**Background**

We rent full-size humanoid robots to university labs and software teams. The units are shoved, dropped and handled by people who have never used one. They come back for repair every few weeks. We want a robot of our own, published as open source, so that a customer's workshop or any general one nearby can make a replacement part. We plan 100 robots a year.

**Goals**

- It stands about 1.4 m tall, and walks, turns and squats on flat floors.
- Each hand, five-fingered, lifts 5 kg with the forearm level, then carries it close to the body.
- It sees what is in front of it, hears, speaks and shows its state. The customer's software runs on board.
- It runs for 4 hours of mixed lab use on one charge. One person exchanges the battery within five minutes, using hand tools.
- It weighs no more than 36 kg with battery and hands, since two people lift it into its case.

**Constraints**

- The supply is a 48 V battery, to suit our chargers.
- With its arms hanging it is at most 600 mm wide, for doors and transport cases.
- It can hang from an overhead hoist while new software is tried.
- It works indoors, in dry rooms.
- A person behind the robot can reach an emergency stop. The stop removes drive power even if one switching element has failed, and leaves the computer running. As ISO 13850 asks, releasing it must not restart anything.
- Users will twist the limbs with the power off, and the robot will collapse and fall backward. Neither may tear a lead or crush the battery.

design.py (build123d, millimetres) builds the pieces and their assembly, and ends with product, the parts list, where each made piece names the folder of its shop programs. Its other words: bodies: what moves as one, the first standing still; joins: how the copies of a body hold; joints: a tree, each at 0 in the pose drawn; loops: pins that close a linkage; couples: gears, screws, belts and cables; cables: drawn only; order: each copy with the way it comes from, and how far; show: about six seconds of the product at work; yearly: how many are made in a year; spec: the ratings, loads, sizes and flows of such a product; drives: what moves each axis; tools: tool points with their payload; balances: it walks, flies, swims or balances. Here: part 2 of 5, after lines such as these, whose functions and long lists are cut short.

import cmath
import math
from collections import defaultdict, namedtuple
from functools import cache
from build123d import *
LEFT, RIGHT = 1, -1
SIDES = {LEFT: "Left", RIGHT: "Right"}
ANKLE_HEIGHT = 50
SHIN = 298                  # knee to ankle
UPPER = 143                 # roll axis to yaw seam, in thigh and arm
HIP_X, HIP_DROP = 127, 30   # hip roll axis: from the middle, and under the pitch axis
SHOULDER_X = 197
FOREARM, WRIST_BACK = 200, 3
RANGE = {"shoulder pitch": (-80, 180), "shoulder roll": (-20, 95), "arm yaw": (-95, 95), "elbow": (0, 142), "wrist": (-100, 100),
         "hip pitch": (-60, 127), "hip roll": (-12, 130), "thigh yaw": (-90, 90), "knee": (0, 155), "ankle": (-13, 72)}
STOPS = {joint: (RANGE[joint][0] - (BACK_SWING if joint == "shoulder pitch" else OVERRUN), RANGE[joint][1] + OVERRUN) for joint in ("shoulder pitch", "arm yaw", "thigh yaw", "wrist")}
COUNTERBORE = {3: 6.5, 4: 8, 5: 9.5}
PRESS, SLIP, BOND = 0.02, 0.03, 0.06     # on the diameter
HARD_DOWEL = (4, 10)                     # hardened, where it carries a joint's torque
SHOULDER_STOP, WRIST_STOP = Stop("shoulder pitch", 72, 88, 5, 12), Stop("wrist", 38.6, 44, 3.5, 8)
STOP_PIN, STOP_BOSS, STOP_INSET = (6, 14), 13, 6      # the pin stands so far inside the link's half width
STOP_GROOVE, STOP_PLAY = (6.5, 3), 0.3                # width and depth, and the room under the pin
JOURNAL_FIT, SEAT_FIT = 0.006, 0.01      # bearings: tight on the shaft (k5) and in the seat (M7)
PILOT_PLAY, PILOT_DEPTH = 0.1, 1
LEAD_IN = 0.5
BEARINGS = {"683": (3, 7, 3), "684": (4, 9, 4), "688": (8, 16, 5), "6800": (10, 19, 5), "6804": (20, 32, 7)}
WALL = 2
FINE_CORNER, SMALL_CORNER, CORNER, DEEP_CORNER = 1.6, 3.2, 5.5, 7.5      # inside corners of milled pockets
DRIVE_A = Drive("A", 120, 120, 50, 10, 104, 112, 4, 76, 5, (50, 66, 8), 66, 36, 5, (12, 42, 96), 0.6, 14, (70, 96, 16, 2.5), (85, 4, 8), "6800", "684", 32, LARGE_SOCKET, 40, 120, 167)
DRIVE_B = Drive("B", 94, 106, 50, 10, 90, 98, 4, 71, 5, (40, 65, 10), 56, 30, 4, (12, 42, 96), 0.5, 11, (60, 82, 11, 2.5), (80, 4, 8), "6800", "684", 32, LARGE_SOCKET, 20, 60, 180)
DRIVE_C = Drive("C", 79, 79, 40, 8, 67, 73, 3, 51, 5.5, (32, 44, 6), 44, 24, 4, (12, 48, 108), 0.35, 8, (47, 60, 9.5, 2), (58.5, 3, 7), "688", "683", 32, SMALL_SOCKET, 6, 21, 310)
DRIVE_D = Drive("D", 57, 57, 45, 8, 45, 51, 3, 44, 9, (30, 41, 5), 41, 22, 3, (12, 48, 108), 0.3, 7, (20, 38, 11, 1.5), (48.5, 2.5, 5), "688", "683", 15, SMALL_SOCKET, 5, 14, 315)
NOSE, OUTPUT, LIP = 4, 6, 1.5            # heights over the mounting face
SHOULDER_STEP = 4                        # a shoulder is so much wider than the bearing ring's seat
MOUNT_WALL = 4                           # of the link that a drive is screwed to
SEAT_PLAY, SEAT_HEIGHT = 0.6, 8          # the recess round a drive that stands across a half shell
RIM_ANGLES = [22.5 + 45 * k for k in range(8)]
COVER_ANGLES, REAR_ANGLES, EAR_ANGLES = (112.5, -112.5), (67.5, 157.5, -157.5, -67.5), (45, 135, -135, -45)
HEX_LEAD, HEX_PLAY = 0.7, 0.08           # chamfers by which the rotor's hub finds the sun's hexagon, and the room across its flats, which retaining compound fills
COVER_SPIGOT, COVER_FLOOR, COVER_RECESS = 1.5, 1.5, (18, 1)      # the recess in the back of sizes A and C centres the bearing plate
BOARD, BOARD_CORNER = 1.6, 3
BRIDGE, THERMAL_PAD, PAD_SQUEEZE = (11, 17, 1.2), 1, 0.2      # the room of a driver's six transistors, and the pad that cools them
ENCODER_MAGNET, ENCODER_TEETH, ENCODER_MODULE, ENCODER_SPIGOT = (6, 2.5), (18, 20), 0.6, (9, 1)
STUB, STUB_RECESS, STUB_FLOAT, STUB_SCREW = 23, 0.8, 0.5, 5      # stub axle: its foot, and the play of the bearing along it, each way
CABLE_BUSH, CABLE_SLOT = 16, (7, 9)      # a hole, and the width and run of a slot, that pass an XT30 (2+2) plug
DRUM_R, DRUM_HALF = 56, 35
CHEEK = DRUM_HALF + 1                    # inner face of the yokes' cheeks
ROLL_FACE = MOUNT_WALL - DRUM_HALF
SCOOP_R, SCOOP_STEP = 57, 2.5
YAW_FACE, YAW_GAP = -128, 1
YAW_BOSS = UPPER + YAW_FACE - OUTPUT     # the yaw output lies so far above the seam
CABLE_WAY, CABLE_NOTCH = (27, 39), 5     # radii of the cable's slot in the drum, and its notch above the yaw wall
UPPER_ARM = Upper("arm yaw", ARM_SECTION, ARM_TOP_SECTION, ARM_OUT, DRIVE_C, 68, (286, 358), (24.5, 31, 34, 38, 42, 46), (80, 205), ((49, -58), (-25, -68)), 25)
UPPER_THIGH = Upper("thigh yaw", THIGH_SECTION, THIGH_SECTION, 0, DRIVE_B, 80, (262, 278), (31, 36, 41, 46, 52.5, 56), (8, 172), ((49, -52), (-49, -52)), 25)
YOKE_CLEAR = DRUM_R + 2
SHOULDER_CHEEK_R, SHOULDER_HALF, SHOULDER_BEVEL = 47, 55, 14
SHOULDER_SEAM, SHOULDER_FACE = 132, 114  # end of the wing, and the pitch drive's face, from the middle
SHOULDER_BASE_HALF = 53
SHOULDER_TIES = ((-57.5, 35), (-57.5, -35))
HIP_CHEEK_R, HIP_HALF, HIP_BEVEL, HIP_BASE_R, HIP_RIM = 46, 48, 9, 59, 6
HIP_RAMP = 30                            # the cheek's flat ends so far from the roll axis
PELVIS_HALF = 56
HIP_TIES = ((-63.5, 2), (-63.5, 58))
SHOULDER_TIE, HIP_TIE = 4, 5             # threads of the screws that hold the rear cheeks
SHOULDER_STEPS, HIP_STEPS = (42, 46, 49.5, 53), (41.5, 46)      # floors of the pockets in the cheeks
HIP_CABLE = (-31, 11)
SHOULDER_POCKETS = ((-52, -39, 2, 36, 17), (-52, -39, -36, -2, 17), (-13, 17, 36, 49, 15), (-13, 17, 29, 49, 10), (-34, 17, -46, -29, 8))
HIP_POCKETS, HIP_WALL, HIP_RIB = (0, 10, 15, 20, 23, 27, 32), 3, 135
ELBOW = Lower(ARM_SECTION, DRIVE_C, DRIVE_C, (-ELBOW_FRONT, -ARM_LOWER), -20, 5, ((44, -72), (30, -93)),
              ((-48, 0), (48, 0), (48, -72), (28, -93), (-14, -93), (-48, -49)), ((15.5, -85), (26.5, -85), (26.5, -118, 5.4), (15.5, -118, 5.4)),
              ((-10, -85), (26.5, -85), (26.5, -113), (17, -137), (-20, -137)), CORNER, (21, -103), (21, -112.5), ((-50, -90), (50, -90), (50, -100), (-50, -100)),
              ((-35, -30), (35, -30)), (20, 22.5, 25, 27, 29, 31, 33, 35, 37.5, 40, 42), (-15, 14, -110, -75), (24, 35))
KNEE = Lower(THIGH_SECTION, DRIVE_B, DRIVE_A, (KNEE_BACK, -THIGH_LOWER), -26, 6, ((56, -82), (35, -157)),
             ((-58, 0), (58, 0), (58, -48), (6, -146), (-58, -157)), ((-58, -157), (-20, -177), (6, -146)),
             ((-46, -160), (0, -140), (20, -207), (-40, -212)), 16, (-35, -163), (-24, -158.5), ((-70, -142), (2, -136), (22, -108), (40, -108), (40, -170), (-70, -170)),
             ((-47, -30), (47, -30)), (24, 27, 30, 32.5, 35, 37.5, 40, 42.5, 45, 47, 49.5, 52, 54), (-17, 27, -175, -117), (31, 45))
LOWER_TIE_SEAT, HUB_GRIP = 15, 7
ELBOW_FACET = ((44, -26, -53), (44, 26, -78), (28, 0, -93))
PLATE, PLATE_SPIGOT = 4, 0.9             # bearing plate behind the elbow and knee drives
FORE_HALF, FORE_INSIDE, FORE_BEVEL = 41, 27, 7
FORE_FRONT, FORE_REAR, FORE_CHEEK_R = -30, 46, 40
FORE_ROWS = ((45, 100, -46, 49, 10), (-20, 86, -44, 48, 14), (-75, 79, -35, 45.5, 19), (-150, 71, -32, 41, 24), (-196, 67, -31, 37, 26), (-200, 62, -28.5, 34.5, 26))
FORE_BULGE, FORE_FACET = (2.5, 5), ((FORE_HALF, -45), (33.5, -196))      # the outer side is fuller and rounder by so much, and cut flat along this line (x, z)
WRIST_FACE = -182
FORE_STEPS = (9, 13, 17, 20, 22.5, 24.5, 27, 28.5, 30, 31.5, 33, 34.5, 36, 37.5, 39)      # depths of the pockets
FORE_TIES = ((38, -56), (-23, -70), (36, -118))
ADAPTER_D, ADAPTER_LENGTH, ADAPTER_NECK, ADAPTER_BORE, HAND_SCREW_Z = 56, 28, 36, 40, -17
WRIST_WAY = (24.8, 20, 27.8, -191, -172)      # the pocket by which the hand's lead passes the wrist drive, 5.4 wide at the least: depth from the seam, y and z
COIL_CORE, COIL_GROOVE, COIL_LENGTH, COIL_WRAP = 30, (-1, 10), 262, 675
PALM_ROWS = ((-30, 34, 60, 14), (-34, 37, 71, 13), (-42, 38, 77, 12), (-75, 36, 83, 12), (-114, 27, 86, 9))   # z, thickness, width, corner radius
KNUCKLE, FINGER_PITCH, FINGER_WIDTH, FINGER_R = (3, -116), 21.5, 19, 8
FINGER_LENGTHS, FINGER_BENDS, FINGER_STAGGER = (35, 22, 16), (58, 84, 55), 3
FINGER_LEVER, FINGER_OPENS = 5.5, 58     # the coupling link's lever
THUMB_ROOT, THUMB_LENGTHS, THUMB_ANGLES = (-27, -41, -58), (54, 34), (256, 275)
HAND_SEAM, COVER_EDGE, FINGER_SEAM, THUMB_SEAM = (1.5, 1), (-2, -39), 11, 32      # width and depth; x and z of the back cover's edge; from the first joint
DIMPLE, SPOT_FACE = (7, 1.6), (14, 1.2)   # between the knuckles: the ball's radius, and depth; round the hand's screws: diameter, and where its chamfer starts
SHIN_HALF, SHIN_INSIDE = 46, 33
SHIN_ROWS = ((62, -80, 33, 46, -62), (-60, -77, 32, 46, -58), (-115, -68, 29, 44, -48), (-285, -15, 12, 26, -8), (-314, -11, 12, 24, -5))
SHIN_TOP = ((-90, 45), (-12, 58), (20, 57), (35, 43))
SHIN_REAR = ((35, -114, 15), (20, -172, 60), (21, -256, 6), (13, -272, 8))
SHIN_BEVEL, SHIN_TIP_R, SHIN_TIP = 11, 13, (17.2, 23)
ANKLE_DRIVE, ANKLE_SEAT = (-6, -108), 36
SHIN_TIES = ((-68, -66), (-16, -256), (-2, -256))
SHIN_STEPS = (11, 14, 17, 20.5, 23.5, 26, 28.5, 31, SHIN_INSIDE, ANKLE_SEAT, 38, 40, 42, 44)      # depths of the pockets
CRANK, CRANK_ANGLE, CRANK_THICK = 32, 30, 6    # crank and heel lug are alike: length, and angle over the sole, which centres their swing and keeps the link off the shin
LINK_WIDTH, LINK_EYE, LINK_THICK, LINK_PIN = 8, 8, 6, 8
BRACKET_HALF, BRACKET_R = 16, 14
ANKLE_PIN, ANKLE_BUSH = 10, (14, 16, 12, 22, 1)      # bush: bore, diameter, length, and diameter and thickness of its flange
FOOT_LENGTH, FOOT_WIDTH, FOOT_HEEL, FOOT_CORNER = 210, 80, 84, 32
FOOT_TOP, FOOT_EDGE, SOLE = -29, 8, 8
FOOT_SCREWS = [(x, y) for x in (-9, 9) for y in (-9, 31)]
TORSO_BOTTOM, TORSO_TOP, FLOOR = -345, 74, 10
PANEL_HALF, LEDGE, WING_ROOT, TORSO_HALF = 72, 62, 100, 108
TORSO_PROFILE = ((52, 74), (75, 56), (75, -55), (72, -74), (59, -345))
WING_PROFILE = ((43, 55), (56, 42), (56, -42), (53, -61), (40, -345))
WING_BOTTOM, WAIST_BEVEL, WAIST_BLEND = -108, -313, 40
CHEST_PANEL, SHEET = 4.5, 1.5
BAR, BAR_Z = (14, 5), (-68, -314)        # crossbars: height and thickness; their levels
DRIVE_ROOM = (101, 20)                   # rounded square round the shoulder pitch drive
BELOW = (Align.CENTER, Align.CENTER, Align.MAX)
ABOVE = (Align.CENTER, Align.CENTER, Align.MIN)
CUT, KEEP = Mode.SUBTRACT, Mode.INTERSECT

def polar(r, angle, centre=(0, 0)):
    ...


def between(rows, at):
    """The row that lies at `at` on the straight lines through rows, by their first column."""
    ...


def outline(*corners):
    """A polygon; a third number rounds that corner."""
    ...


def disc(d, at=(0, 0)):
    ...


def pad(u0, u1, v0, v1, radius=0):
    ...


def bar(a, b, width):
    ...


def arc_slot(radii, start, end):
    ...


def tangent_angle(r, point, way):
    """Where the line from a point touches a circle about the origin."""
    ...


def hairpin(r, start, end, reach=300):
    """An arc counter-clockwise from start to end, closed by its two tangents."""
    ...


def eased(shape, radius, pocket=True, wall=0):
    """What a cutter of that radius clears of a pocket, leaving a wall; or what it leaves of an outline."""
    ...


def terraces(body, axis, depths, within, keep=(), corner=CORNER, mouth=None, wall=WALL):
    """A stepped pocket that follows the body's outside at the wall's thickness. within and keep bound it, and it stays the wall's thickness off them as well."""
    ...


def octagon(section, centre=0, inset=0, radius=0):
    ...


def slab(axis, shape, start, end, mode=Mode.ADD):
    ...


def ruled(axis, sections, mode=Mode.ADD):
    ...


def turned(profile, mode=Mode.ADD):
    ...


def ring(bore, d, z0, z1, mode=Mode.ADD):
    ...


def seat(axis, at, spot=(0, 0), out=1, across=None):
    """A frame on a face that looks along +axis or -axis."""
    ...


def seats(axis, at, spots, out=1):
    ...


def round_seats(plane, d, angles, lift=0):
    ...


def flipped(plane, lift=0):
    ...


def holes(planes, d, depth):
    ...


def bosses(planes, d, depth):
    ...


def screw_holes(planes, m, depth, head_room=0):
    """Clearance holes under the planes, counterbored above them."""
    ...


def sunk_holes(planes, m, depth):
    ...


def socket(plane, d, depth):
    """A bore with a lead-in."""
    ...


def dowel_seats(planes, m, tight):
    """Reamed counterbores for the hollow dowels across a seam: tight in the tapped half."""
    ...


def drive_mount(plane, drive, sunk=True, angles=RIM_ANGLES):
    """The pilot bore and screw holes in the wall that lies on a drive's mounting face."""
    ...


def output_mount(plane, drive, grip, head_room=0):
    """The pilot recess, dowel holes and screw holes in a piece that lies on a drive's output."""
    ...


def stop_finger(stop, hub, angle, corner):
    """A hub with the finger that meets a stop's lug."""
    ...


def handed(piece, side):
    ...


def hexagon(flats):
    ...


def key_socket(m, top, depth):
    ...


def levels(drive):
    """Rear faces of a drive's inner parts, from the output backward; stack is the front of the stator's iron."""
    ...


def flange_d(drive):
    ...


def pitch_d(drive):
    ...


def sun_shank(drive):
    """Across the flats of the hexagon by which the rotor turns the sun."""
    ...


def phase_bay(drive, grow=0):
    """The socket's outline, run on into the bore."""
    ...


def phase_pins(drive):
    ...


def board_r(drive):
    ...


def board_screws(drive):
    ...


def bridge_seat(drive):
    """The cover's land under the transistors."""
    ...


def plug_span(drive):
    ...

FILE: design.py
def make_sun_gear(drive):
    z, r, neck = levels(drive), pitch_d(drive)[0] / 2 - 0.1, sun_shank(drive) / 2 + 1
    bore, d, width = BEARINGS[drive.sun_bearing]
    tight, shoulder, end = (bore + JOURNAL_FIT) / 2, z.cup + BEARINGS[drive.rotor_bearing][2], z.encoder + ENCODER_SPIGOT[1] + 0.5
    tip, flat = z.flange + width, sun_shank(drive) / 2
    teeth = [(bore / 2 + 0.6, z.flange), (bore / 2 + 0.6, z.roller - 0.5), (r, z.roller - 0.5)] if r > bore / 2 + 0.6 else [(r, z.flange)]      # the tip's bearing is pressed against this shoulder
    with BuildPart() as sun:
        turned([(0, tip), (tight - 0.3, tip), (tight, tip - 0.3), (tight, z.flange), *teeth, (r, z.planets - 0.5), (neck, z.planets - 0.5), (neck, shoulder), (0, shoulder)])
        slab("z", hexagon(sun_shank(drive) - HEX_PLAY), shoulder, end)
        turned([(flat - HEX_LEAD, end), (neck, end), (neck, end + neck - flat + HEX_LEAD)], CUT)
    return sun.part


def make_encoder_pinion():
    """On the rotor's hub, round the magnet; its teeth are drawn as their pitch circle"""
    (bore, length), (spigot, depth) = ENCODER_MAGNET, ENCODER_SPIGOT
    with BuildPart() as pinion:
        ring(bore + BOND, spigot - BOND, 0, depth)
        ring(bore + BOND, ENCODER_MODULE * ENCODER_TEETH[0] - 0.2, depth - length, 0)
    return pinion.part


def make_driver_board(drive):
    # The second encoder's wheel falls a tenth of a turn behind with each turn of the rotor, so that the two angles
    # tell the joint's at power-up, within ten turns of the rotor; the wheel is drawn as part of its board
    z, (inner, outer), wheel = levels(drive), plug_span(drive), (-ENCODER_MODULE * sum(ENCODER_TEETH) / 2, 0)
    back, teeth = z.rear - BOARD, z.encoder + ENCODER_SPIGOT[1] - ENCODER_MAGNET[1]
    with BuildPart() as board:
        slab("z", disc(2 * board_r(drive)) + phase_bay(drive, -0.1), back, z.rear)
        pin, height = drive.phases.pin, drive.phases.length / 2
        bosses(seats("z", z.rear + height - 1, phase_pins(drive)), pin, height - 1)                # pins for the phase socket, with their points
        with Locations(*seats("z", z.rear + height - 1, phase_pins(drive))):
            Cone(pin / 2, pin / 2 - 0.6, 1, align=ABOVE)
        holes(seats("z", z.rear, board_screws(drive)), 2.7, BOARD)
        slab("z", pad(-2.5, 2.5, -2.5, 2.5), z.rear, z.rear + 1)                                   # rotor's angle sensor
        slab("z", disc(7, wheel), z.rear, teeth)                                                   # second sensor, under its wheel
        slab("z", disc(ENCODER_MODULE * ENCODER_TEETH[1] - 0.2, wheel), teeth, z.encoder - 0.3)
        slab("z", pad(-4, 4, -4, 4), back, back - 1.5)                                             # controller
        with Locations((bridge_seat(drive).origin.X, 0, back)), GridLocations(6, 6, 2, 3):         # three half bridges
            Box(5, 5, BRIDGE[2], align=BELOW)
        for way in (-1, 1):     # XT30 (2+2) sockets, in and out: flat, or on edge in size D
            slab("z", pad(inner, outer, way * 0.5, way * (drive.socket / 2 - 1)), back, 1 - drive.length)
    return board.part


def make_thermal_pad():
    with BuildPart() as thermal:
        Box(*BRIDGE[:2], THERMAL_PAD, align=ABOVE)
    return thermal.part


def stub_profile():
    journal, d, width = BEARINGS["6804"]
    foot, r, collar, end = (STUB - SLIP) / 2, (journal - SLIP) / 2, 1 - STUB_FLOAT, 1 + width
    return [(STUB_SCREW / 2, -STUB_RECESS), (foot - 0.2, -STUB_RECESS), (foot, 0.2 - STUB_RECESS), (foot, collar), (r, collar), (r, end - LEAD_IN), (r - LEAD_IN, end), (STUB_SCREW / 2, end)]


def make_stub_axle():
    with BuildPart() as stub:
        turned(stub_profile())
    return stub.part


def stub_seat(plane, wall):
    """The stub axle's recess, and the countersink of its screw behind the wall."""
    holes([plane], STUB, STUB_RECESS)
    sunk_holes([flipped(plane, -wall)], STUB_SCREW, wall)


def support_seat(plane):
    """The seat of the 6804 bearing opposite a drive's output, with a relief for its inner ring."""
    bore, d, width = BEARINGS["6804"]
    socket(plane, d - SEAT_FIT, width)
    holes([plane], d - SHOULDER_STEP, width + 1)


# ================================================================ yokes
ROLL_DRIVE = seat("y", ROLL_FACE, out=-1, across=(0, 0, -1))                          # in the upper arm or thigh, and in its yoke
SHOULDER_DRIVE = seat("x", SHOULDER_FACE - SHOULDER_X, across=(0, 0, -1))             # in the shoulder yoke
HIP_DRIVE = seat("x", PELVIS_HALF - MOUNT_WALL - HIP_X, (0, HIP_DROP), across=(0, 0, 1))
SHOULDER_BASE, HIP_BASE = SHOULDER_SEAM + 1 - SHOULDER_X, PELVIS_HALF + 1 - HIP_X
SHOULDER_BOSS = SHOULDER_BASE - SHOULDER_DRIVE.origin.X - OUTPUT + PILOT_DEPTH
SHOULDER_GRIP, HIP_GRIP, CHEEK_GRIP, YOKE_TIE_GRIP = 6, 5, 6, 8


def cheek(r, top, bottom, inset=0):
    """A cheek's outline: round about the roll axis, with straight edges through two points of the base."""
    return hairpin(r - inset, tangent_angle(r, bottom, 1) - 360, tangent_angle(r, top, -1), 150)


def shoulder_room():
    """Where the upper arm swings between the cheeks."""
    return eased(disc(2 * YOKE_CLEAR) + outline((-35, 0), (-35, 80), (90, 80), (90, -80), (-66, -80), (-52, -42), (-52, 0)), 10.5)


def hip_room():
    return hairpin(YOKE_CLEAR, RANGE["hip roll"][1], 180 + RANGE["hip roll"][0])


@cache
def shoulder_yoke():
    top, bottom = (SHOULDER_BASE, SHOULDER_BASE_HALF), (SHOULDER_BASE, -SHOULDER_BASE_HALF)
    edge = SHOULDER_HALF - SHOULDER_BEVEL
    full, face = (cheek(SHOULDER_CHEEK_R, top, bottom, inset) & pad(SHOULDER_BASE, 80, -80, 80) for inset in (0, SHOULDER_BEVEL))
    with BuildPart() as yoke:
        ruled("y", [(-SHOULDER_HALF, face), (-edge, full), (edge, full), (SHOULDER_HALF, face)])
        slab("y", shoulder_room(), -CHEEK, CHEEK, CUT)
        upright = 90 + sum(STOPS[SHOULDER_STOP.joint]) / 2      # the finger points up in the middle of its swing
        slab("x", stop_finger(SHOULDER_STOP, flange_d(DRIVE_B) + 6, upright, CORNER), SHOULDER_BASE, SHOULDER_BASE - SHOULDER_BOSS)
    return yoke.part


@cache
def hip_yoke():
    top, bottom = (HIP_BASE + HIP_RIM, HIP_DROP + HIP_BASE_R + 2), (HIP_BASE, HIP_DROP - HIP_BASE_R - 4)
    edge, rise = HIP_HALF - HIP_BEVEL, HIP_BASE_R + 1
    full, inner = cheek(HIP_CHEEK_R, top, bottom), cheek(HIP_CHEEK_R, top, bottom, rise - edge)
    slant = math.degrees(math.atan2(HIP_DROP, -HIP_BASE))
    with BuildPart() as yoke:
        ruled("x", [(HIP_BASE, disc(2 * HIP_BASE_R, (0, HIP_DROP))), (HIP_BASE + HIP_RIM, disc(2 * HIP_BASE_R, (0, HIP_DROP))), (50, disc(2 * HIP_BASE_R + 14, (0, -16)))])
        ruled("y", [(-rise, inner), (-edge, full), (edge, full), (rise, inner)], KEEP)
        for way in (-1, 1):     # the flat of each cheek, and the ramp up to the base
            flat = outline((-HIP_RAMP, way * HIP_HALF, 8), (-HIP_RAMP - 25, way * (HIP_HALF + 25)), (80, way * (HIP_HALF + 25)), (80, way * HIP_HALF))
            extrude(Rot(0, slant, 0) * flat, amount=100, both=True, mode=CUT)
        slab("y", hip_room(), -CHEEK, CHEEK, CUT)
    return yoke.part


def yoke_front(whole, steps, ties, m):
    room = disc(2 * YOKE_CLEAR - 24) + pad(-20, 90, -80, 40)       # the pockets keep a tool holder's width from the base
    add(whole)
    split(bisect_by=seat("y", CHEEK), keep=Keep.BOTTOM)
    terraces(whole, "y", [-y for y in (CHEEK, *steps)], room, [disc(flange_d(DRIVE_B)), bar((0, 0), (-70, 0), 1)], 3.5)
    output_mount(ROLL_DRIVE, DRIVE_B, CHEEK_GRIP, 20)
    holes(seats("y", CHEEK, ties), m, 15)
    dowel_seats(seats("y", CHEEK, ties), m, True)


def yoke_rear(whole, steps, ties, m):
    add(whole)
    split(bisect_by=seat("y", CHEEK), keep=Keep.TOP)
    terraces(whole, "y", (CHEEK, *steps), pad(-80, 80, -80, 100), [disc(BEARINGS["6804"][1] + 2), *tie_lobes(ties, 80, m)], 3.5)
    support_seat(seat("y", CHEEK, out=-1))
    screw_holes(seats("y", CHEEK + YOKE_TIE_GRIP, ties), m, YOKE_TIE_GRIP, 25)
    dowel_seats(seats("y", CHEEK, ties, -1), m, False)


def make_shoulder_yoke(side):
    with BuildPart() as yoke:
        yoke_front(shoulder_yoke(), SHOULDER_STEPS, SHOULDER_TIES, SHOULDER_TIE)
        output_mount(SHOULDER_DRIVE, DRIVE_B, SHOULDER_GRIP, 25)
        for *spans, depth in SHOULDER_POCKETS:
            slab("x", pad(*spans, CORNER), SHOULDER_BASE, SHOULDER_BASE + depth, CUT)
    return handed(yoke.part, side)


def make_shoulder_cheek(side):
    with BuildPart() as cheek_plate:
        yoke_rear(shoulder_yoke(), SHOULDER_STEPS, SHOULDER_TIES, SHOULDER_TIE)
        slab("y", pad(-80, -50, -14, 14), CHEEK, SHOULDER_STEPS[1], CUT)       # the cable comes in from the wing
    return handed(cheek_plate.part, side)


def make_hip_yoke(side):
    axis, floors = (0, HIP_DROP), [HIP_BASE + depth for depth in HIP_POCKETS]
    hub_and_rib = [disc(flange_d(DRIVE_A), axis), bar(axis, polar(70, HIP_RIB, axis), 0.5)]
    with BuildPart() as yoke:
        yoke_front(hip_yoke(), HIP_STEPS, HIP_TIES, HIP_TIE)
        output_mount(HIP_DRIVE, DRIVE_A, HIP_GRIP, 40)
        for steps, front in ((floors[:-2], -HIP_BASE_R), (floors[-3:], -CHEEK)):      # the pockets keep off the tie screws, and the last two steps off the cheek
            terraces(hip_yoke(), "x", steps, disc(2 * HIP_BASE_R, axis) & pad(front - 1, CHEEK - 16, 5, 100), hub_and_rib, wall=HIP_WALL)
    return handed(yoke.part, side)


def make_hip_cheek(side):
    with BuildPart() as cheek_plate:
        yoke_rear(hip_yoke(), HIP_STEPS, HIP_TIES, HIP_TIE)
        holes([seat("y", HIP_BASE_R, HIP_CABLE)], CABLE_BUSH, HIP_BASE_R - CHEEK)
    return handed(cheek_plate.part, side)


# ================================================================ upper arm and upper thigh
def yaw_drive(link):
    return seat("z", YAW_FACE, (link.axis, 0), -1, (0, 1, 0))


def yaw_cable(link, way=1):
    """Where the cable passes the yaw drive, in the rear outer corner."""
    return seat("z", YAW_FACE, polar(link.drive.body / 2 + 4, 90 - 45 * way, (link.axis, 0)), across=(way, 1, 0))


def cable_slot(plane):
    """Through the wall that carries a drive, and a little way up beside the drive."""
    width, run = CABLE_SLOT
    extrude(plane.offset(CABLE_NOTCH) * bar((0, 0), (-run, 0), width), amount=CABLE_NOTCH + MOUNT_WALL, dir=(0, 0, -1), mode=CUT)


def stop_r(link):
    return link.section[0] - STOP_INSET


def stop_pin_seat(link):
    """On the upper link's end face, in front of the yaw axis."""
    return seat("z", YAW_GAP - UPPER, (link.axis, -stop_r(link)), -1)


def loop_room(link, way):
    """Under the yaw drive, for the cable's loop; in the front half the stop pin's boss stands in it."""
    room = octagon(link.section, link.axis, WALL, 8)
    return room if way > 0 else eased(room - bar((link.axis, -stop_r(link)), (link.axis, -70), STOP_BOSS), DEEP_CORNER)


def yaw_angles(link):
    return RIM_ANGLES if link.drive is DRIVE_B else REAR_ANGLES


def tie_lobes(ties, wall_at, size=3.5):
    """Cores of the bosses for the screws that tie two half shells, run into the nearest wall."""
    return [bar(spot, (math.copysign(wall_at, spot[0]), spot[1]), 2 * size) for spot in ties]


@cache
def upper_body(link):
    top, end = octagon(link.top, link.axis), YAW_GAP - UPPER
    depth = link.section[3]
    with BuildPart() as body:
        ruled("z", [(0, top), *([(-62, top)] if link.top != link.section else []), (end, octagon(link.section, link.axis))])
        for way in (-1, 1):     # scoops in which the yoke's cheeks swing
            foot, head = (hairpin(r, *link.scoop_lines) for r in (SCOOP_R, link.scoop_top + (link.scoop_top - SCOOP_R) / (depth - DRUM_HALF - SCOOP_STEP)))
            ruled("y", [(way * DRUM_HALF, foot), (way * (DRUM_HALF + SCOOP_STEP), foot), (way * (depth + 1), head)], CUT)
        inner = link.axis - link.section[0]
        drum = disc(2 * DRUM_R)
        if inner > -DRUM_R:     # the slim arm leaves the drum with a fillet
            slab("y", pad(-DRUM_R, 0, -40, 1), -depth, depth, CUT)
            drum = eased(drum + pad(inner, 0, -61, 0), DEEP_CORNER, pocket=False)
        slab("y", drum, -DRUM_HALF, DRUM_HALF)
    return body.part


def upper_shell(link, way):
    """The front (way -1) or rear half, with the pockets for the roll and yaw drives."""
    body, rear_face = upper_body(link), ROLL_FACE + DRIVE_B.length
    within, lobes = pad(-70, 70, YAW_FACE - WALL, 70), tie_lobes(link.ties, 70)
    rear_seats = round_seats(flipped(ROLL_DRIVE, -DRUM_HALF + ROLL_FACE), DRIVE_B.circle, REAR_ANGLES)
    with BuildPart() as shell:
        add(body)
        split(bisect_by=seat("y", 0, out=way), keep=Keep.TOP)
        if way < 0:
            terraces(body, "y", [-y for y in (0, *link.steps)], within, lobes)
            drive_mount(ROLL_DRIVE, DRIVE_B)
            holes(seats("y", 0, link.ties), 4, 13)
        else:
            pillars = [bar((p.origin.X, p.origin.Z), (1.3 * p.origin.X, 1.3 * p.origin.Z), 6) for p in rear_seats]     # they bear on the drive's lugs
            terraces(body, "y", (0, rear_face), within, lobes)
            terraces(body, "y", (rear_face, *link.steps), within, lobes + pillars, mouth=0)
            sunk_holes(rear_seats, 4, DRUM_HALF - rear_face)
            stub_seat(seat("y", DRUM_HALF), MOUNT_WALL)
            slab("y", arc_slot(CABLE_WAY, *link.way), rear_face, DRUM_HALF, CUT)
            screw_holes(seats("y", link.tie_seat, link.ties), 4, link.tie_seat, 35)
        dowel_seats(seats("y", 0, link.ties, -way), 4, way < 0)
        holes([yaw_drive(link)], link.drive.rim + SEAT_PLAY, SEAT_HEIGHT)       # T-slot cut that frees the drive's seat
        slab("z", loop_room(link, way), YAW_FACE - MOUNT_WALL, -UPPER, CUT)
        drive_mount(yaw_drive(link), link.drive, False, yaw_angles(link))
        if way > 0:
            for side in [LEFT] if link.axis else SIDES:     # one thigh shell serves on both sides
                cable_slot(yaw_cable(link, side))
        else:
            socket(stop_pin_seat(link), STOP_PIN[0] - PRESS, STOP_PIN[1] - STOP_GROOVE[1])
    return shell.part


def make_upper_arm_front(side):
    return handed(upper_shell(UPPER_ARM, -1), side)


def make_upper_arm_rear(side):
    return handed(upper_shell(UPPER_ARM, 1), side)


def make_upper_thigh_front():
    return upper_shell(UPPER_THIGH, -1)


def make_upper_thigh_rear():
    return upper_shell(UPPER_THIGH, 1)


# ================================================================ elbow and knee links
YAW_OUTPUT = seat("z", UPPER + YAW_FACE, out=-1, across=(0, 1, 0))


def hinge_drive(link, centre=None):
    return seat("x", link.face, centre or link.axis, -1, (0, 0, 1))


def plate_x(link):
    return link.face + link.drive.length


@cache
def lower_body(link):
    (wide, z_wide), (narrow, z_narrow) = link.taper
    with BuildPart() as body:
        slab("z", octagon(link.section), 0, z_narrow)
        slab("x", outline(*link.profile), -wide, wide, KEEP)
        for way in (-1, 1):
            slab("y", outline((way * wide, z_wide), (way * narrow, z_narrow), (way * wide, z_narrow)), -60, 60, CUT)
        if link is ELBOW:       # the slanted facet above the elbow, on the outer side
            a, b, c = map(Vector, ELBOW_FACET)
            split(bisect_by=Plane(a, z_dir=(b - a).cross(c - a)), keep=Keep.TOP)
    return body.part


def yaw_slot(link, inset=0):
    return arc_slot((link.slot[0] + inset, link.slot[1] - inset), 55, 125)


def stop_groove(link):
    """The way of the upper link's stop pin."""
    r, half = stop_r(link), STOP_GROOVE[0] / 2
    return arc_slot((r - half, r + half), *[270 - end for end in STOPS[(UPPER_THIGH if link is KNEE else UPPER_ARM).joint][::-1]])


def make_slot_strip(link):
    """Lines the slot in which the lead swings with the yaw joint"""
    with BuildPart() as strip:
        slab("z", yaw_slot(link, BOND / 2) - yaw_slot(link, 0.5), 0, -link.top)
    return strip.part

@cache
def lower_shell(link, way):
    """The inner (way -1) half, whose ring carries the hinge drive, or the outer half."""
    body, ring_out, drum, side_view = lower_body(link), link.face - MOUNT_WALL, link.drive.rim, outline(*link.profile)
    chin, within, lobes = side_view + outline(*link.chin), pad(-70, 70, -200, WALL - link.top), tie_lobes(link.ties, 70)
    with BuildPart() as shell:
        add(body)
        slab("x", eased(chin, CORNER, pocket=False) - side_view, link.face, plate_x(link))
        slab("x", eased(chin + outline(*link.web) + disc(drum + 1, link.axis), link.blend, pocket=False) - side_view, ring_out, link.face)
        slab("x", disc(drum + 2, link.axis), link.face, link.taper[0][0], CUT)
        bosses([Plane.XY.offset(YAW_BOSS + PILOT_DEPTH)], flange_d(link.yaw) + 5, YAW_BOSS + PILOT_DEPTH)
        split(bisect_by=seat("x", 0, out=way), keep=Keep.TOP)
        terraces(body, "x", (0, way * link.steps[0]), within, lobes)
        terraces(body, "x", [way * x for x in link.steps], within, lobes + [outline(*link.root)] * (way < 0), mouth=0)
        slab("x", pad(*link.mouth, CORNER), 0, link.steps[0] if way > 0 else -(link.yaw.out_circle + COUNTERBORE[4]) / 2, CUT)
        dowel_seats(seats("x", 0, [*link.ties, link.ear], -way), 4, way < 0)
        output_mount(YAW_OUTPUT, link.yaw, YAW_BOSS + link.top)
        slab("z", yaw_slot(link), 0, -link.top - 1, CUT)
        slab("z", stop_groove(link), 0, -STOP_GROOVE[1], CUT)
        if way < 0:
            drive_mount(hinge_drive(link), link.drive)
            holes(seats("x", 0, [*link.ties, link.ear]), 4, 15.5)
        else:
            screw_holes(seats("x", LOWER_TIE_SEAT, link.ties), 4, LOWER_TIE_SEAT, 45)
            screw_holes([seat("x", plate_x(link), link.ear)], 4, plate_x(link))
            holes([seat("x", plate_x(link), link.pin)], HARD_DOWEL[0] - PRESS, HARD_DOWEL[1] - PLATE + 1)
    return shell.part


def make_elbow_inner(side):
    return handed(lower_shell(ELBOW, -1), side)


def make_elbow_outer(side):
    return handed(lower_shell(ELBOW, 1), side)


def make_lower_thigh_inner(side):
    return handed(lower_shell(KNEE, -1), side)


def make_lower_thigh_outer(side):
    return handed(lower_shell(KNEE, 1), side)


def make_bearing_plate(link, side):
    """Closes the hinge drive's rear and carries the stub axle; a spigot centres it on the drive, and it is pinned to the outer shell."""
    ear, pin = ((y - link.axis[0], z - link.axis[1]) for y, z in (link.ear, link.pin))
    x, half, hub = plate_x(link), round(link.drive.rim / 9), 17
    with BuildPart() as plate:
        slab("x", eased(disc(link.drive.rim + 1) + bar((0, 0), ear, 11) + bar((0, 0), pin, 9.5) + bar(ear, pin, 9), CORNER, pocket=False), x, x + PLATE)
        bosses([seat("x", x)], COVER_RECESS[0] - 2 * SLIP, PLATE_SPIGOT)
        for angle in (210, 330):        # two windows, and a third for the plugs and their leads
            slab("x", arc_slot((hub, link.drive.circle / 2 - 8), angle - 12, angle + 12), x, x + PLATE, CUT)
        slab("x", pad(-half, half, hub, link.drive.rim, 3.5), x, x + PLATE, CUT)
        stub_seat(seat("x", x + PLATE), PLATE + PLATE_SPIGOT)
        sunk_holes(round_seats(flipped(hinge_drive(link, (0, 0)), -link.drive.length - PLATE), link.drive.circle, REAR_ANGLES), link.drive.screw, PLATE)
        sunk_holes([seat("x", x + PLATE, ear)], 4, PLATE)
        holes([seat("x", x + PLATE, pin)], HARD_DOWEL[0] + SLIP, PLATE)
    return handed(plate.part, side)


def hub_core(link, way):
    return flange_d(link.drive) + 1 if way < 0 else BEARINGS["6804"][1] + 2


def hinge_hub(link, way, inside, outside):
    """A forked link's cheek: screwed to the drive's output on the inner side, on a bearing on the outer."""
    if way < 0:
        plane = hinge_drive(link, (0, 0))
        bosses([flipped(plane, OUTPUT - PILOT_DEPTH)], hub_core(link, way) + 2 * WALL, inside + plane.origin.X - OUTPUT + PILOT_DEPTH)
        output_mount(plane, link.drive, HUB_GRIP)
        socket(seat("x", -outside, out=-1), cap_d(link), outside + plane.origin.X - OUTPUT - HUB_GRIP)
    else:
        face = seat("x", plate_x(link) + PLATE + 1, out=-1)
        bosses([face], hub_core(link, way) + 2 * WALL, inside - face.origin.X)
        support_seat(face)


def cap_d(link):
    return link.drive.out_circle + 2 * link.drive.out_screw + 3


def make_joint_cap(link):
    """The knee's has a raised ring round a button, and the elbow's a groove."""
    r, depth = cap_d(link) / 2 - 0.15, 7
    face = ([(0, 1.5), (0.42 * r, 1.5), (0.47 * r, 0), (0.53 * r, 0), (0.58 * r, 1.5), (0.78 * r, 1.5), (0.85 * r, -0.5)] if link is KNEE else
            [(0, 0), (0.5 * r, 0), (0.55 * r, -0.8), (0.8 * r, -0.8), (0.85 * r, 0), (r - 0.5, 0)])
    with BuildPart() as cap:
        turned([*face, (r, -0.5), (r, 0.5 - depth), (r - 0.4, -depth), (r - 1.3, -depth), (r - 1.3, -1.9), (0, -1.9)])
    return cap.part


# ================================================================ forearm, wrist and hand
WRIST_DRIVE = seat("z", WRIST_FACE, (0, WRIST_BACK), -1, (0, 1, 0))
WRIST_OUTPUT = seat("z", FOREARM + WRIST_FACE, out=-1, across=(0, 1, 0))
WRIST_STRIP = 9
FORE_TIE_SEAT, ADAPTER_GRIP = 10, 16
HAND_SOCKET, HAND_PLUG, PLUG_SLOT = (0, 25, 1 - ADAPTER_LENGTH), 7, 11        # the hand's round plug lies in an open slot of the adapter


@cache
def forearm_body():
    def section(width, front, rear, r):
        return outline((-width / 2, front, r), (width / 2 + fuller, front, r + rounder), (width / 2 + fuller, rear, r + rounder), (-width / 2, rear, r))

    (fuller, rounder), ((x0, z0), (x1, z1)) = FORE_BULGE, FORE_FACET
    side_view = eased(disc(2 * FORE_CHEEK_R) + outline((FORE_FRONT, 0), (FORE_FRONT, -FOREARM - 20), (FORE_REAR, -FOREARM - 20), (FORE_REAR, FORE_CHEEK_R, 32), (0, FORE_CHEEK_R)), 25, pocket=False)
    with BuildPart() as body:
        slab("x", side_view, -FORE_HALF, FORE_HALF)
        chamfer([e for e in body.edges() if abs(abs(e.center().X) - FORE_HALF) < 0.01 and e.center().Z > -FOREARM - 19], FORE_BEVEL)
        ruled("z", [(z, section(*row)) for z, *row in FORE_ROWS], KEEP)
        split(bisect_by=Plane((x0, 0, z0), z_dir=(z0 - z1, 0, x1 - x0)), keep=Keep.BOTTOM)
    return body.part


@cache
def forearm_shell(way):
    body, within, lobes = forearm_body(), pad(-60, 60, WRIST_FACE - WALL, 60), tie_lobes(FORE_TIES, 60, 2.8)
    window = eased(disc(DRIVE_C.rim + 4) + outline((-60, -46), (0, -46), (0, 0), (60, 8), (60, 60), (-60, 60)), CORNER)
    inside = FORE_STEPS.index(FORE_INSIDE)
    with BuildPart() as shell:
        add(body)
        split(bisect_by=seat("x", 0, out=way), keep=Keep.TOP)
        slab("x", window, 0, way * FORE_INSIDE, CUT)
        terraces(body, "x", [way * x for x in (0, *FORE_STEPS[:inside + 1])], within, lobes)
        terraces(body, "x", [way * x for x in FORE_STEPS[inside:]], within, [*lobes, disc(hub_core(ELBOW, way)), bar((0, 0), (5, -120), 0.5)])
        hinge_hub(ELBOW, way, FORE_INSIDE, FORE_HALF)
        holes([WRIST_DRIVE], DRIVE_D.rim + SEAT_PLAY, SEAT_HEIGHT)
        slab("z", pad(-29.5, 29.5, WRIST_BACK - 29.5, WRIST_BACK + 29.5, 23), WRIST_FACE - MOUNT_WALL, -FOREARM, CUT)
        drive_mount(WRIST_DRIVE, DRIVE_D, False, REAR_ANGLES)
        dowel_seats(seats("x", 0, FORE_TIES[1:], -way), 3, way > 0)
        if way < 0:
            screw_holes(seats("x", -FORE_TIE_SEAT, FORE_TIES, -1), 3, FORE_TIE_SEAT, 30)
        else:
            holes(seats("x", 0, FORE_TIES, -1), 3, 12)
            slab("x", pad(*WRIST_WAY[1:], SMALL_CORNER), 0, WRIST_WAY[0], CUT)
    return shell.part


def make_forearm_inner(side):
    return handed(forearm_shell(-1), side)


def make_forearm_outer(side):
    return handed(forearm_shell(1), side)


def make_wrist_strip():
    """Lines the edge of the wall round which the hand's lead turns into its coil"""
    with BuildPart() as strip:
        Box(WRIST_STRIP, MOUNT_WALL, 0.5, align=ABOVE)
    return strip.part


def adapter_profile():
    (low, high), neck, core = COIL_GROOVE, WRIST_STOP.d / 2, COIL_CORE / 2
    top, r, floor = WRIST_OUTPUT.origin.Z - OUTPUT, ADAPTER_D / 2, WRIST_OUTPUT.origin.Z - OUTPUT - ADAPTER_GRIP
    pilot = (flange_d(DRIVE_D) + PILOT_PLAY) / 2
    return [(0, top), (pilot, top), (pilot, top + PILOT_DEPTH), (neck, top + PILOT_DEPTH), (neck, high), (core, high), (core, low), (r - 1, low), (r, low - 1), (r, -7), (r - 1.5, -8.5),
            (r - 1.5, 1.5 - ADAPTER_LENGTH), (r - 3, -ADAPTER_LENGTH), (ADAPTER_BORE / 2 + LEAD_IN, -ADAPTER_LENGTH), (ADAPTER_BORE / 2, LEAD_IN - ADAPTER_LENGTH), (ADAPTER_BORE / 2, floor), (0, floor)]


def make_wrist_adapter():
    with BuildPart() as adapter:
        turned(adapter_profile())
        slab("z", disc(ADAPTER_D) - stop_finger(WRIST_STOP, ADAPTER_NECK, 270, FINE_CORNER), COIL_GROOVE[1], WRIST_OUTPUT.origin.Z, CUT)
        output_mount(WRIST_OUTPUT, DRIVE_D, ADAPTER_GRIP)
        for way in (-1, 1):
            face = seat("x", way * (ADAPTER_BORE / 2 + 4), (0, HAND_SCREW_Z), way)
            screw_holes([face], 5, 6)
            holes([flipped(face)], SPOT_FACE[0], 5)
            with Locations(face.offset(SPOT_FACE[1])):
                Cone(SPOT_FACE[0] / 2, SPOT_FACE[0] / 2 + 3, 3, align=ABOVE, mode=CUT)
        slab("z", pad(-PLUG_SLOT / 2, PLUG_SLOT / 2, HAND_SOCKET[1] - HAND_PLUG / 2 - 0.3, ADAPTER_D), -ADAPTER_LENGTH, 0, CUT)
    return adapter.part


KNUCKLES = [((k - 1.5) * FINGER_PITCH, KNUCKLE[1] + (k - 1.5) * FINGER_STAGGER) for k in range(4)]      # y, z
FINGER_LUG, FINGER_SLOT, FINGER_PIN, LINK_STUD = 4, 1.3, 3, 2


def finger_lever(way):
    """A pin of the coupling link, as seen from its knuckle: the two lie on opposite sides of the first phalanx."""
    return polar(FINGER_LEVER, way)


PALM_LEVER = finger_lever(FINGER_OPENS / 2 - FINGER_BENDS[0])
TIP_LEVER = finger_lever(180 + FINGER_BENDS[1] - FINGER_OPENS / 2)


def knuckle(at, y, lever):
    """A slotted lug with its two axle stubs and the pin for the coupling link."""
    slab("y", disc(2 * FINGER_R + 0.6, at), y - FINGER_SLOT, y + FINGER_SLOT, CUT)
    for way in (-1, 1):
        slab("y", disc(FINGER_PIN, at), y + way * FINGER_SLOT, y + way * FINGER_WIDTH / 2)
    slab("y", disc(LINK_STUD, (at[0] + lever[0], at[1] + lever[1])), y - FINGER_SLOT, y + FINGER_SLOT)


def palm_sections(inset=0):
    return [(at, pad(inset - t / 2, t / 2 - inset, inset - w / 2, w / 2 - inset, r - inset)) for at, t, w, r in PALM_ROWS]


def seam_round(plane, thick, wide):
    """The seam across a finger of that section, whose edges are rounded by 3."""
    width, depth = HAND_SEAM
    core = pad(depth - thick / 2, thick / 2 - depth, depth - wide / 2, wide / 2 - depth, 3 - depth)
    extrude(plane * (pad(-thick, thick, -wide, wide) - core), amount=width, mode=CUT)


def make_palm(side):
    (x, reach), (edge_x, edge_z) = KNUCKLE, COVER_EDGE
    (thumb_x, thumb_y, thumb_z), (u, v, w) = THUMB_ROOT, HAND_SOCKET
    with BuildPart() as palm:
        ruled("z", palm_sections())
        with BuildPart(mode=CUT):       # the seam of the back cover
            slab("y", pad(edge_x, 30, reach, edge_z) - pad(edge_x + HAND_SEAM[0], 30, reach, edge_z - HAND_SEAM[0]), -50, 50)
            ruled("z", palm_sections(HAND_SEAM[1]), CUT)
        for (y0, z0), (y1, z1) in zip(KNUCKLES, KNUCKLES[1:]):
            z = (z0 + z1) / 2 + FINGER_R + 4
            with Locations((between(PALM_ROWS, z)[1] / 2 + DIMPLE[0] - DIMPLE[1], (y0 + y1) / 2, z)):
                Sphere(DIMPLE[0], mode=CUT)
        split(bisect_by=Plane((0, 0, reach + FINGER_R + 2.5), z_dir=(0, -FINGER_STAGGER, FINGER_PITCH)), keep=Keep.TOP)
        bosses([seat("z", -8)], ADAPTER_BORE - SLIP, ADAPTER_LENGTH - 7)
        bosses([seat("z", -ADAPTER_LENGTH)], ADAPTER_BORE + 6, 3)
        for way in (-1, 1):
            holes([seat("x", way * ADAPTER_BORE / 2, (0, HAND_SCREW_Z), way)], 5, 12)
        slab("z", disc(HAND_PLUG, (u, v)), w, w - 6)        # keyed socket of the hand's lead
        slab("z", disc(HAND_PLUG - 2, (u, v)) - pad(u - 0.5, u + 0.5, v + 1.7, v + HAND_PLUG), w, w - 2, CUT)
        for y, z in KNUCKLES:
            slab("y", bar((x, z), (x, z + 14), 2 * FINGER_R), y - FINGER_LUG, y + FINGER_LUG)
            knuckle((x, z), y, PALM_LEVER)
        # the ball of the thumb, with its axle
        slab("x", outline((-12, -36, 4), (-30, -36, 4), (thumb_y - 9, thumb_z + 6, 6), (thumb_y - 9, thumb_z - 11, 8), (-12, thumb_z - 11, 4)), thumb_x + 8, thumb_x + 18)
        slab("x", disc(6, (thumb_y, thumb_z)), thumb_x + 8, thumb_x - 10)
    return handed(palm.part, side)


def make_finger_base():
    length, half = FINGER_LENGTHS[0], FINGER_WIDTH / 2
    with BuildPart() as finger:
        slab("y", bar((0, 0), (0, -length), 2 * FINGER_R + 1), -half, half)
        fillet(finger.edges().filter_by(Axis.Y, reverse=True), 3)
        seam_round(seat("z", -FINGER_SEAM, out=-1), 2 * FINGER_R + 1, FINGER_WIDTH)
        slab("y", pad(-10, 10, 10, -length - 10) - pad(5.5, 10, -9, 9 - length), -FINGER_LUG - 0.2, FINGER_LUG + 0.2, CUT)
        holes(seats("y", half, [(0, 0), (0, -length)]), FINGER_PIN + 0.1, FINGER_WIDTH)
    return finger.part


def make_finger_tip():
    middle, last = FINGER_LENGTHS[1:]
    half, joint = FINGER_WIDTH / 2, (0, -middle)
    with BuildPart() as finger:
        slab("y", bar((0, 0), joint, 2 * FINGER_R), -half, half)
        fillet(finger.edges().filter_by(Axis.Y, reverse=True), 3)
        with BuildPart():
            slab("y", bar(joint, polar(last, 270 - FINGER_BENDS[2], joint), 2 * FINGER_R - 2), 1 - half, half - 1)
            fillet(edges().filter_by(Axis.Y, reverse=True), 4)
        for way in (-1, 1):
            slab("y", disc(2 * FINGER_R + 2) + pad(-12, 0, -9, 12), way * FINGER_LUG, way * half, CUT)
        knuckle((0, 0), 0, TIP_LEVER)
    return finger.part


def finger_link_ends():
    """Both pins of the coupling link, from the first knuckle, in the hand as it stands."""
    bend, total = FINGER_BENDS[0], sum(FINGER_BENDS[:2])
    joint = polar(FINGER_LENGTHS[0], 270 - bend)
    return PALM_LEVER, polar(FINGER_LEVER, math.degrees(math.atan2(TIP_LEVER[1], TIP_LEVER[0])) - total, joint)


def make_finger_link():
    ends = finger_link_ends()
    with BuildPart() as link:
        slab("y", bar(*ends, 2.6) + disc(4.4, ends[0]) + disc(4.4, ends[1]), 0.15 - FINGER_SLOT, FINGER_SLOT - 0.15)
        holes(seats("y", FINGER_SLOT, ends), LINK_STUD + 0.1, 2 * FINGER_SLOT)
    return link.part


def make_thumb():
    first, last = THUMB_LENGTHS
    joint, thick, wide = polar(first, THUMB_ANGLES[0]), 15.6, 19
    with BuildPart() as thumb:
        slab("x", bar((0, 0), joint, wide), -thick / 2, thick / 2)
        fillet(thumb.edges().filter_by(Axis.X, reverse=True), 3)
        seam_round(Plane((0, *polar(THUMB_SEAM, THUMB_ANGLES[0])), (1, 0, 0), (0, *joint)), thick, wide)
        with BuildPart():
            slab("x", bar(joint, polar(last, THUMB_ANGLES[1], joint), 16), -10, 10)
            fillet(edges().filter_by(Axis.X, reverse=True), 5)
        holes([seat("x", 10)], 6.1, 20)
    return thumb.part


# ================================================================ shin, ankle and foot
ANKLE_AT = (0, -SHIN)
ANKLE_PLANE = seat("x", ANKLE_SEAT - DRIVE_C.length, ANKLE_DRIVE, -1, (0, -1, 1))
SHIN_TIE_SEAT, ANKLE_SCREW_GRIP = 15, 2
LINK_LENGTH = math.dist(ANKLE_DRIVE, ANKLE_AT)


def shin_side_view(drop):
    (y0, z0), (y1, z1), (y2, z2), (y3, z3) = SHIN_TOP
    tip, back = SHIN_TIP_R, drop / 4
    return outline((y0, z0 - drop), (y1, z1 - drop, 40), (y2 - back, z2 - drop, 15), (y3 - back, z3 - drop), *[(y - back, z, r) for y, z, r in SHIN_REAR[:1]], *SHIN_REAR[1:],
                   (tip, -SHIN - tip, tip - 0.01), (-tip, -SHIN - tip, tip - 0.01), (-tip, 12 - SHIN, 20), (y0, -100))


@cache
def shin_loft():
    def section(front, flat, half, shoulder):
        return outline((-flat, front), (flat, front), (half, shoulder), (half, 60), (-half, 60), (-half, shoulder))

    with BuildPart() as body:
        ruled("z", [(z, section(*row)) for z, *row in SHIN_ROWS])
    return body.part


@cache
def shin_body():
    edge = SHIN_HALF - SHIN_BEVEL
    with BuildPart() as body:
        add(shin_loft())
        ruled("x", [(-SHIN_HALF - 1, shin_side_view(SHIN_BEVEL)), (-edge, shin_side_view(0)), (edge, shin_side_view(0)), (SHIN_HALF + 1, shin_side_view(SHIN_BEVEL))], KEEP)
    return body.part


@cache
def shin_shell(way):
    inside, outside = SHIN_TIP
    within, channel, bed = pad(-90, 70, -277, 70), SHIN_STEPS.index(SHIN_INSIDE), SHIN_STEPS.index(ANKLE_SEAT)
    lobes = [*tie_lobes(SHIN_TIES[:1], 90), bar(SHIN_TIES[2], (-50, SHIN_TIES[2][1]), 7), pad(-40, 1.5, -300, SHIN_TIES[2][1])]
    drive_screws = round_seats(flipped(ANKLE_PLANE, -DRIVE_C.length - ANKLE_SCREW_GRIP), DRIVE_C.circle, REAR_ANGLES)
    ribs = [disc(hub_core(KNEE, way)), bar((0, 0), (-6, -200), 0.5), *[bar((0, 0), (-75, -80), 0.5)] * (way < 0)]       # the outer cheek houses the ankle's lead
    pillars = [disc(6, (p.origin.Y, p.origin.Z)) for p in drive_screws if way > 0]
    with BuildPart() as shell:
        add(shin_body())
        split(bisect_by=seat("x", 0, out=way), keep=Keep.TOP)
        slab("x", disc(DRIVE_C.rim + 1, ANKLE_DRIVE), 0, way * ANKLE_SEAT, CUT)
        terraces(shin_loft(), "x", [way * x for x in (0, *SHIN_STEPS[:channel + 1])], within, lobes)       # open at the top and behind
        terraces(shin_body(), "x", [way * x for x in SHIN_STEPS[channel:bed + 1]], within, lobes + ribs)
        terraces(shin_body(), "x", [way * x for x in SHIN_STEPS[bed:]], within, lobes + ribs + pillars)       # the ankle's drive lies on the pillars
        slab("x", eased(pad(-40, 60, -330, -279) + pad(6, 60, -300, -262), CORNER), 0, way * inside, CUT)      # the gap for the foot's bracket
        slab("x", pad(-30, 30, -330, 15 - SHIN), way * outside, way * 30, CUT)
        holes([seat("x", way * outside, ANKLE_AT, way)], ANKLE_PIN, outside)
        dowel_seats(seats("x", 0, SHIN_TIES[::2], -way), 4, way < 0)
        hinge_hub(KNEE, way, SHIN_INSIDE, SHIN_HALF)
        if way < 0:
            holes(seats("x", 0, SHIN_TIES), 4, 13)
        else:
            screw_holes(seats("x", SHIN_TIE_SEAT, SHIN_TIES), 4, SHIN_TIE_SEAT, 40)
            screw_holes(drive_screws, 3, ANKLE_SCREW_GRIP, 10)
    return shell.part


def make_shin_inner(side):
    return handed(shin_shell(-1), side)


def make_shin_outer(side):
    return handed(shin_shell(1), side)


def make_ankle_crank():
    """In the frame of its drive."""
    with BuildPart() as crank:
        slab("z", eased(disc(flange_d(DRIVE_C) + 5) + bar((0, 0), (CRANK, 0), 2 * LINK_EYE), CORNER, pocket=False), OUTPUT - PILOT_DEPTH, OUTPUT + CRANK_THICK)
        output_mount(Plane.XY, DRIVE_C, CRANK_THICK)
        holes([seat("z", OUTPUT + CRANK_THICK, (CRANK, 0))], 6, CRANK_THICK + PILOT_DEPTH)
    return crank.part


def make_ankle_link():
    ends = [(0, 0), (LINK_LENGTH, 0)]
    with BuildPart() as link:
        slab("z", eased(bar(*ends, LINK_WIDTH) + disc(2 * LINK_EYE, ends[0]) + disc(2 * LINK_EYE, ends[1]), 12, pocket=False), 0, LINK_THICK)
        holes(seats("z", LINK_THICK, ends), LINK_PIN + 2, LINK_THICK)
    return link.part


def make_link_bush():
    with BuildPart() as bush:
        ring(LINK_PIN + 0.05, LINK_PIN + 2 + 2 * PRESS, 0, LINK_THICK)
        ring(LINK_PIN + 0.05, LINK_PIN + 5, -0.5, 0)
    return bush.part


def make_shoulder_screw():
    length = LINK_THICK + 0.7
    with BuildPart() as screw:
        turned([(0, -6.5), (3, -6.5), (3, 0), (LINK_PIN / 2, 0), (LINK_PIN / 2, length), (6, length), (6, length + 3), (0, length + 3)])
        key_socket(5, length + 3, 2.5)
    return screw.part


def make_foot_bracket():
    lug = polar(CRANK, CRANK_ANGLE)
    shape = disc(2 * BRACKET_R) + bar(lug, (lug[0], FOOT_TOP), 2 * LINK_EYE) + outline((-17, FOOT_TOP), (-BRACKET_R, -2), (0, 0), (lug[0], -8), (lug[0], FOOT_TOP))
    with BuildPart() as bracket:
        slab("x", eased(shape & pad(-40, 60, FOOT_TOP, 40), 3.2, pocket=False), -BRACKET_HALF, BRACKET_HALF)
        for way in (-1, 1):
            socket(seat("x", way * BRACKET_HALF, out=way), ANKLE_BUSH[1], BRACKET_HALF)
        holes([seat("x", BRACKET_HALF, lug)], 6, 2 * BRACKET_HALF)
        holes(seats("z", FOOT_TOP, FOOT_SCREWS, -1), 4, 12)
    return bracket.part


def foot_outline(inset=0):
    half = FOOT_WIDTH / 2 - inset
    return pad(-half, half, FOOT_HEEL - FOOT_LENGTH + inset, FOOT_HEEL - inset, FOOT_CORNER - inset)


def make_foot():
    bottom = SOLE - ANKLE_HEIGHT
    with BuildPart() as foot:
        slab("z", foot_outline(), bottom, FOOT_TOP)
        fillet(foot.edges().group_by(Axis.Z)[-1], FOOT_EDGE)
        rooms = foot_outline(4) - pad(-1, 1, -150, 100) - pad(-15, 15, -17, 39)     # pockets and ribs over the sole
        for y in (-88, -52, -16, 38):
            rooms -= pad(-50, 50, y - 1, y + 1)
        slab("z", eased(rooms, CORNER), bottom, FOOT_TOP - 3, CUT)
        screw_holes(seats("z", FOOT_TOP - 7, FOOT_SCREWS, -1), 4, 7, 6)
    return foot.part


def make_sole():
    with BuildPart() as sole:
        slab("z", foot_outline(), 0, SOLE)
    return sole.part


def make_ankle_bush():
    bore, d, length, flange, thick = ANKLE_BUSH
    with BuildPart() as bush:
        ring(bore, d + 2 * PRESS, thick - length, 0)
        ring(bore, flange, 0, thick)
    return bush.part


def spacer_profile():
    """The journal of the foot's bushes. The pin's screw draws the shin's tips 0.1 together onto it, and leaves the foot 0.3 of side play."""
    r, journal, half = ANKLE_PIN / 2, (ANKLE_BUSH[0] - SLIP) / 2, SHIN_TIP[0] - 0.05
    return [(r, half), (journal - LEAD_IN, half), (journal, half - LEAD_IN), (journal, LEAD_IN - half), (journal - LEAD_IN, -half), (r, -half)]


def make_ankle_spacer():
    with BuildPart() as spacer:
        turned(spacer_profile())
    return spacer.part


def pin_profile():
    r, span = (ANKLE_PIN - SLIP) / 2, 2 * SHIN_TIP[1] - 0.5
    return [(0, 3), (11.5, 3), (13, 1.5), (13, 0), (r, 0), (r, LEAD_IN - span), (r - LEAD_IN, -span), (2.5, -span), (2.5, 14 - span), (0, 14 - span)]


def make_ankle_pin():
    with BuildPart() as pin:
        turned(pin_profile())
    return pin.part


# ================================================================ torso and pelvis
PITCH_DRIVE = seat("x", SHOULDER_FACE, across=(0, 0, -1))
PELVIS_DRIVE = seat("x", PELVIS_HALF - MOUNT_WALL, across=(0, 0, 1))
CHEST_Y, CHEST_TOP, PANEL_JOINT = TORSO_PROFILE[1][0], TORSO_PROFILE[1][1], TORSO_PROFILE[3][1]
FLOOR_TOP, WING_CABLE = TORSO_BOTTOM + FLOOR, (38, -38)


def belly_seat(x, z, way=-1, under=0):
    """A frame on the lower front (way -1) or rear panel, which leans in toward the waist."""
    (y0, z0), (y1, z1) = TORSO_PROFILE[3:]
    normal = Vector(0, way * (z0 - z1), y1 - y0).normalized()
    return Plane(Vector(x, way * between([(z0, y0), (z1, y1)], z)[1], z) - normal * under, (1, 0, 0), normal)


def chest_seat(x, z, way=-1, under=0):
    return seat("y", way * (CHEST_Y - under), (x, z), way)


def bar_seats():
    """The faces of the three crossbars: under the chest in front and behind, and at the waist."""
    return [chest_seat(0, BAR_Z[0], -1, CHEST_PANEL), chest_seat(0, BAR_Z[0], 1, CHEST_PANEL), belly_seat(0, BAR_Z[1], -1, SHEET)]


def along(plane, *offsets):
    return [plane.shift_origin(plane.from_local_coords((u, 0))) for u in offsets]


def both_faces(half):
    return outline(*half, *[(-y, z) for y, z in half[::-1]])


@cache
def trunk():
    with BuildPart() as body:
        ruled("x", [(LEDGE, both_faces(TORSO_PROFILE)), (PANEL_HALF, both_faces(TORSO_PROFILE)), (SHOULDER_SEAM, both_faces(WING_PROFILE))])
    return body.part


def drive_room():
    half = DRIVE_ROOM[0] / 2
    rib = phase_bay(DRIVE_B, 2.5).rotate(Axis.Z, -90)       # the drive's rib lies on top
    return eased(pad(-half, half, -half, half, DRIVE_ROOM[1]) + rib, CORNER)


def torso_depth(z):
    return between([(v, u) for u, v in TORSO_PROFILE[3:]], z)[1]


def torso_side_body():
    with BuildPart() as side:
        add(trunk())
        slab("y", outline((LEDGE, TORSO_BOTTOM), (PANEL_HALF + 4, TORSO_BOTTOM), (TORSO_HALF, WAIST_BEVEL, WAIST_BLEND), (TORSO_HALF, WING_BOTTOM), (WING_ROOT, WING_BOTTOM),
                          (WING_ROOT, TORSO_TOP + 1), (LEDGE, TORSO_TOP + 1)), -80, 80, KEEP)
        for way in (-1, 1):     # the narrow facet between front and flank
            ruled("z", [(z, outline((WING_ROOT, way * (torso_depth(z) - 8)), (TORSO_HALF + 1, way * (torso_depth(z) - 21)), (TORSO_HALF + 1, way * 80), (WING_ROOT, way * 80)))
                        for z in (TORSO_BOTTOM, WING_BOTTOM)], CUT)
    return side.part
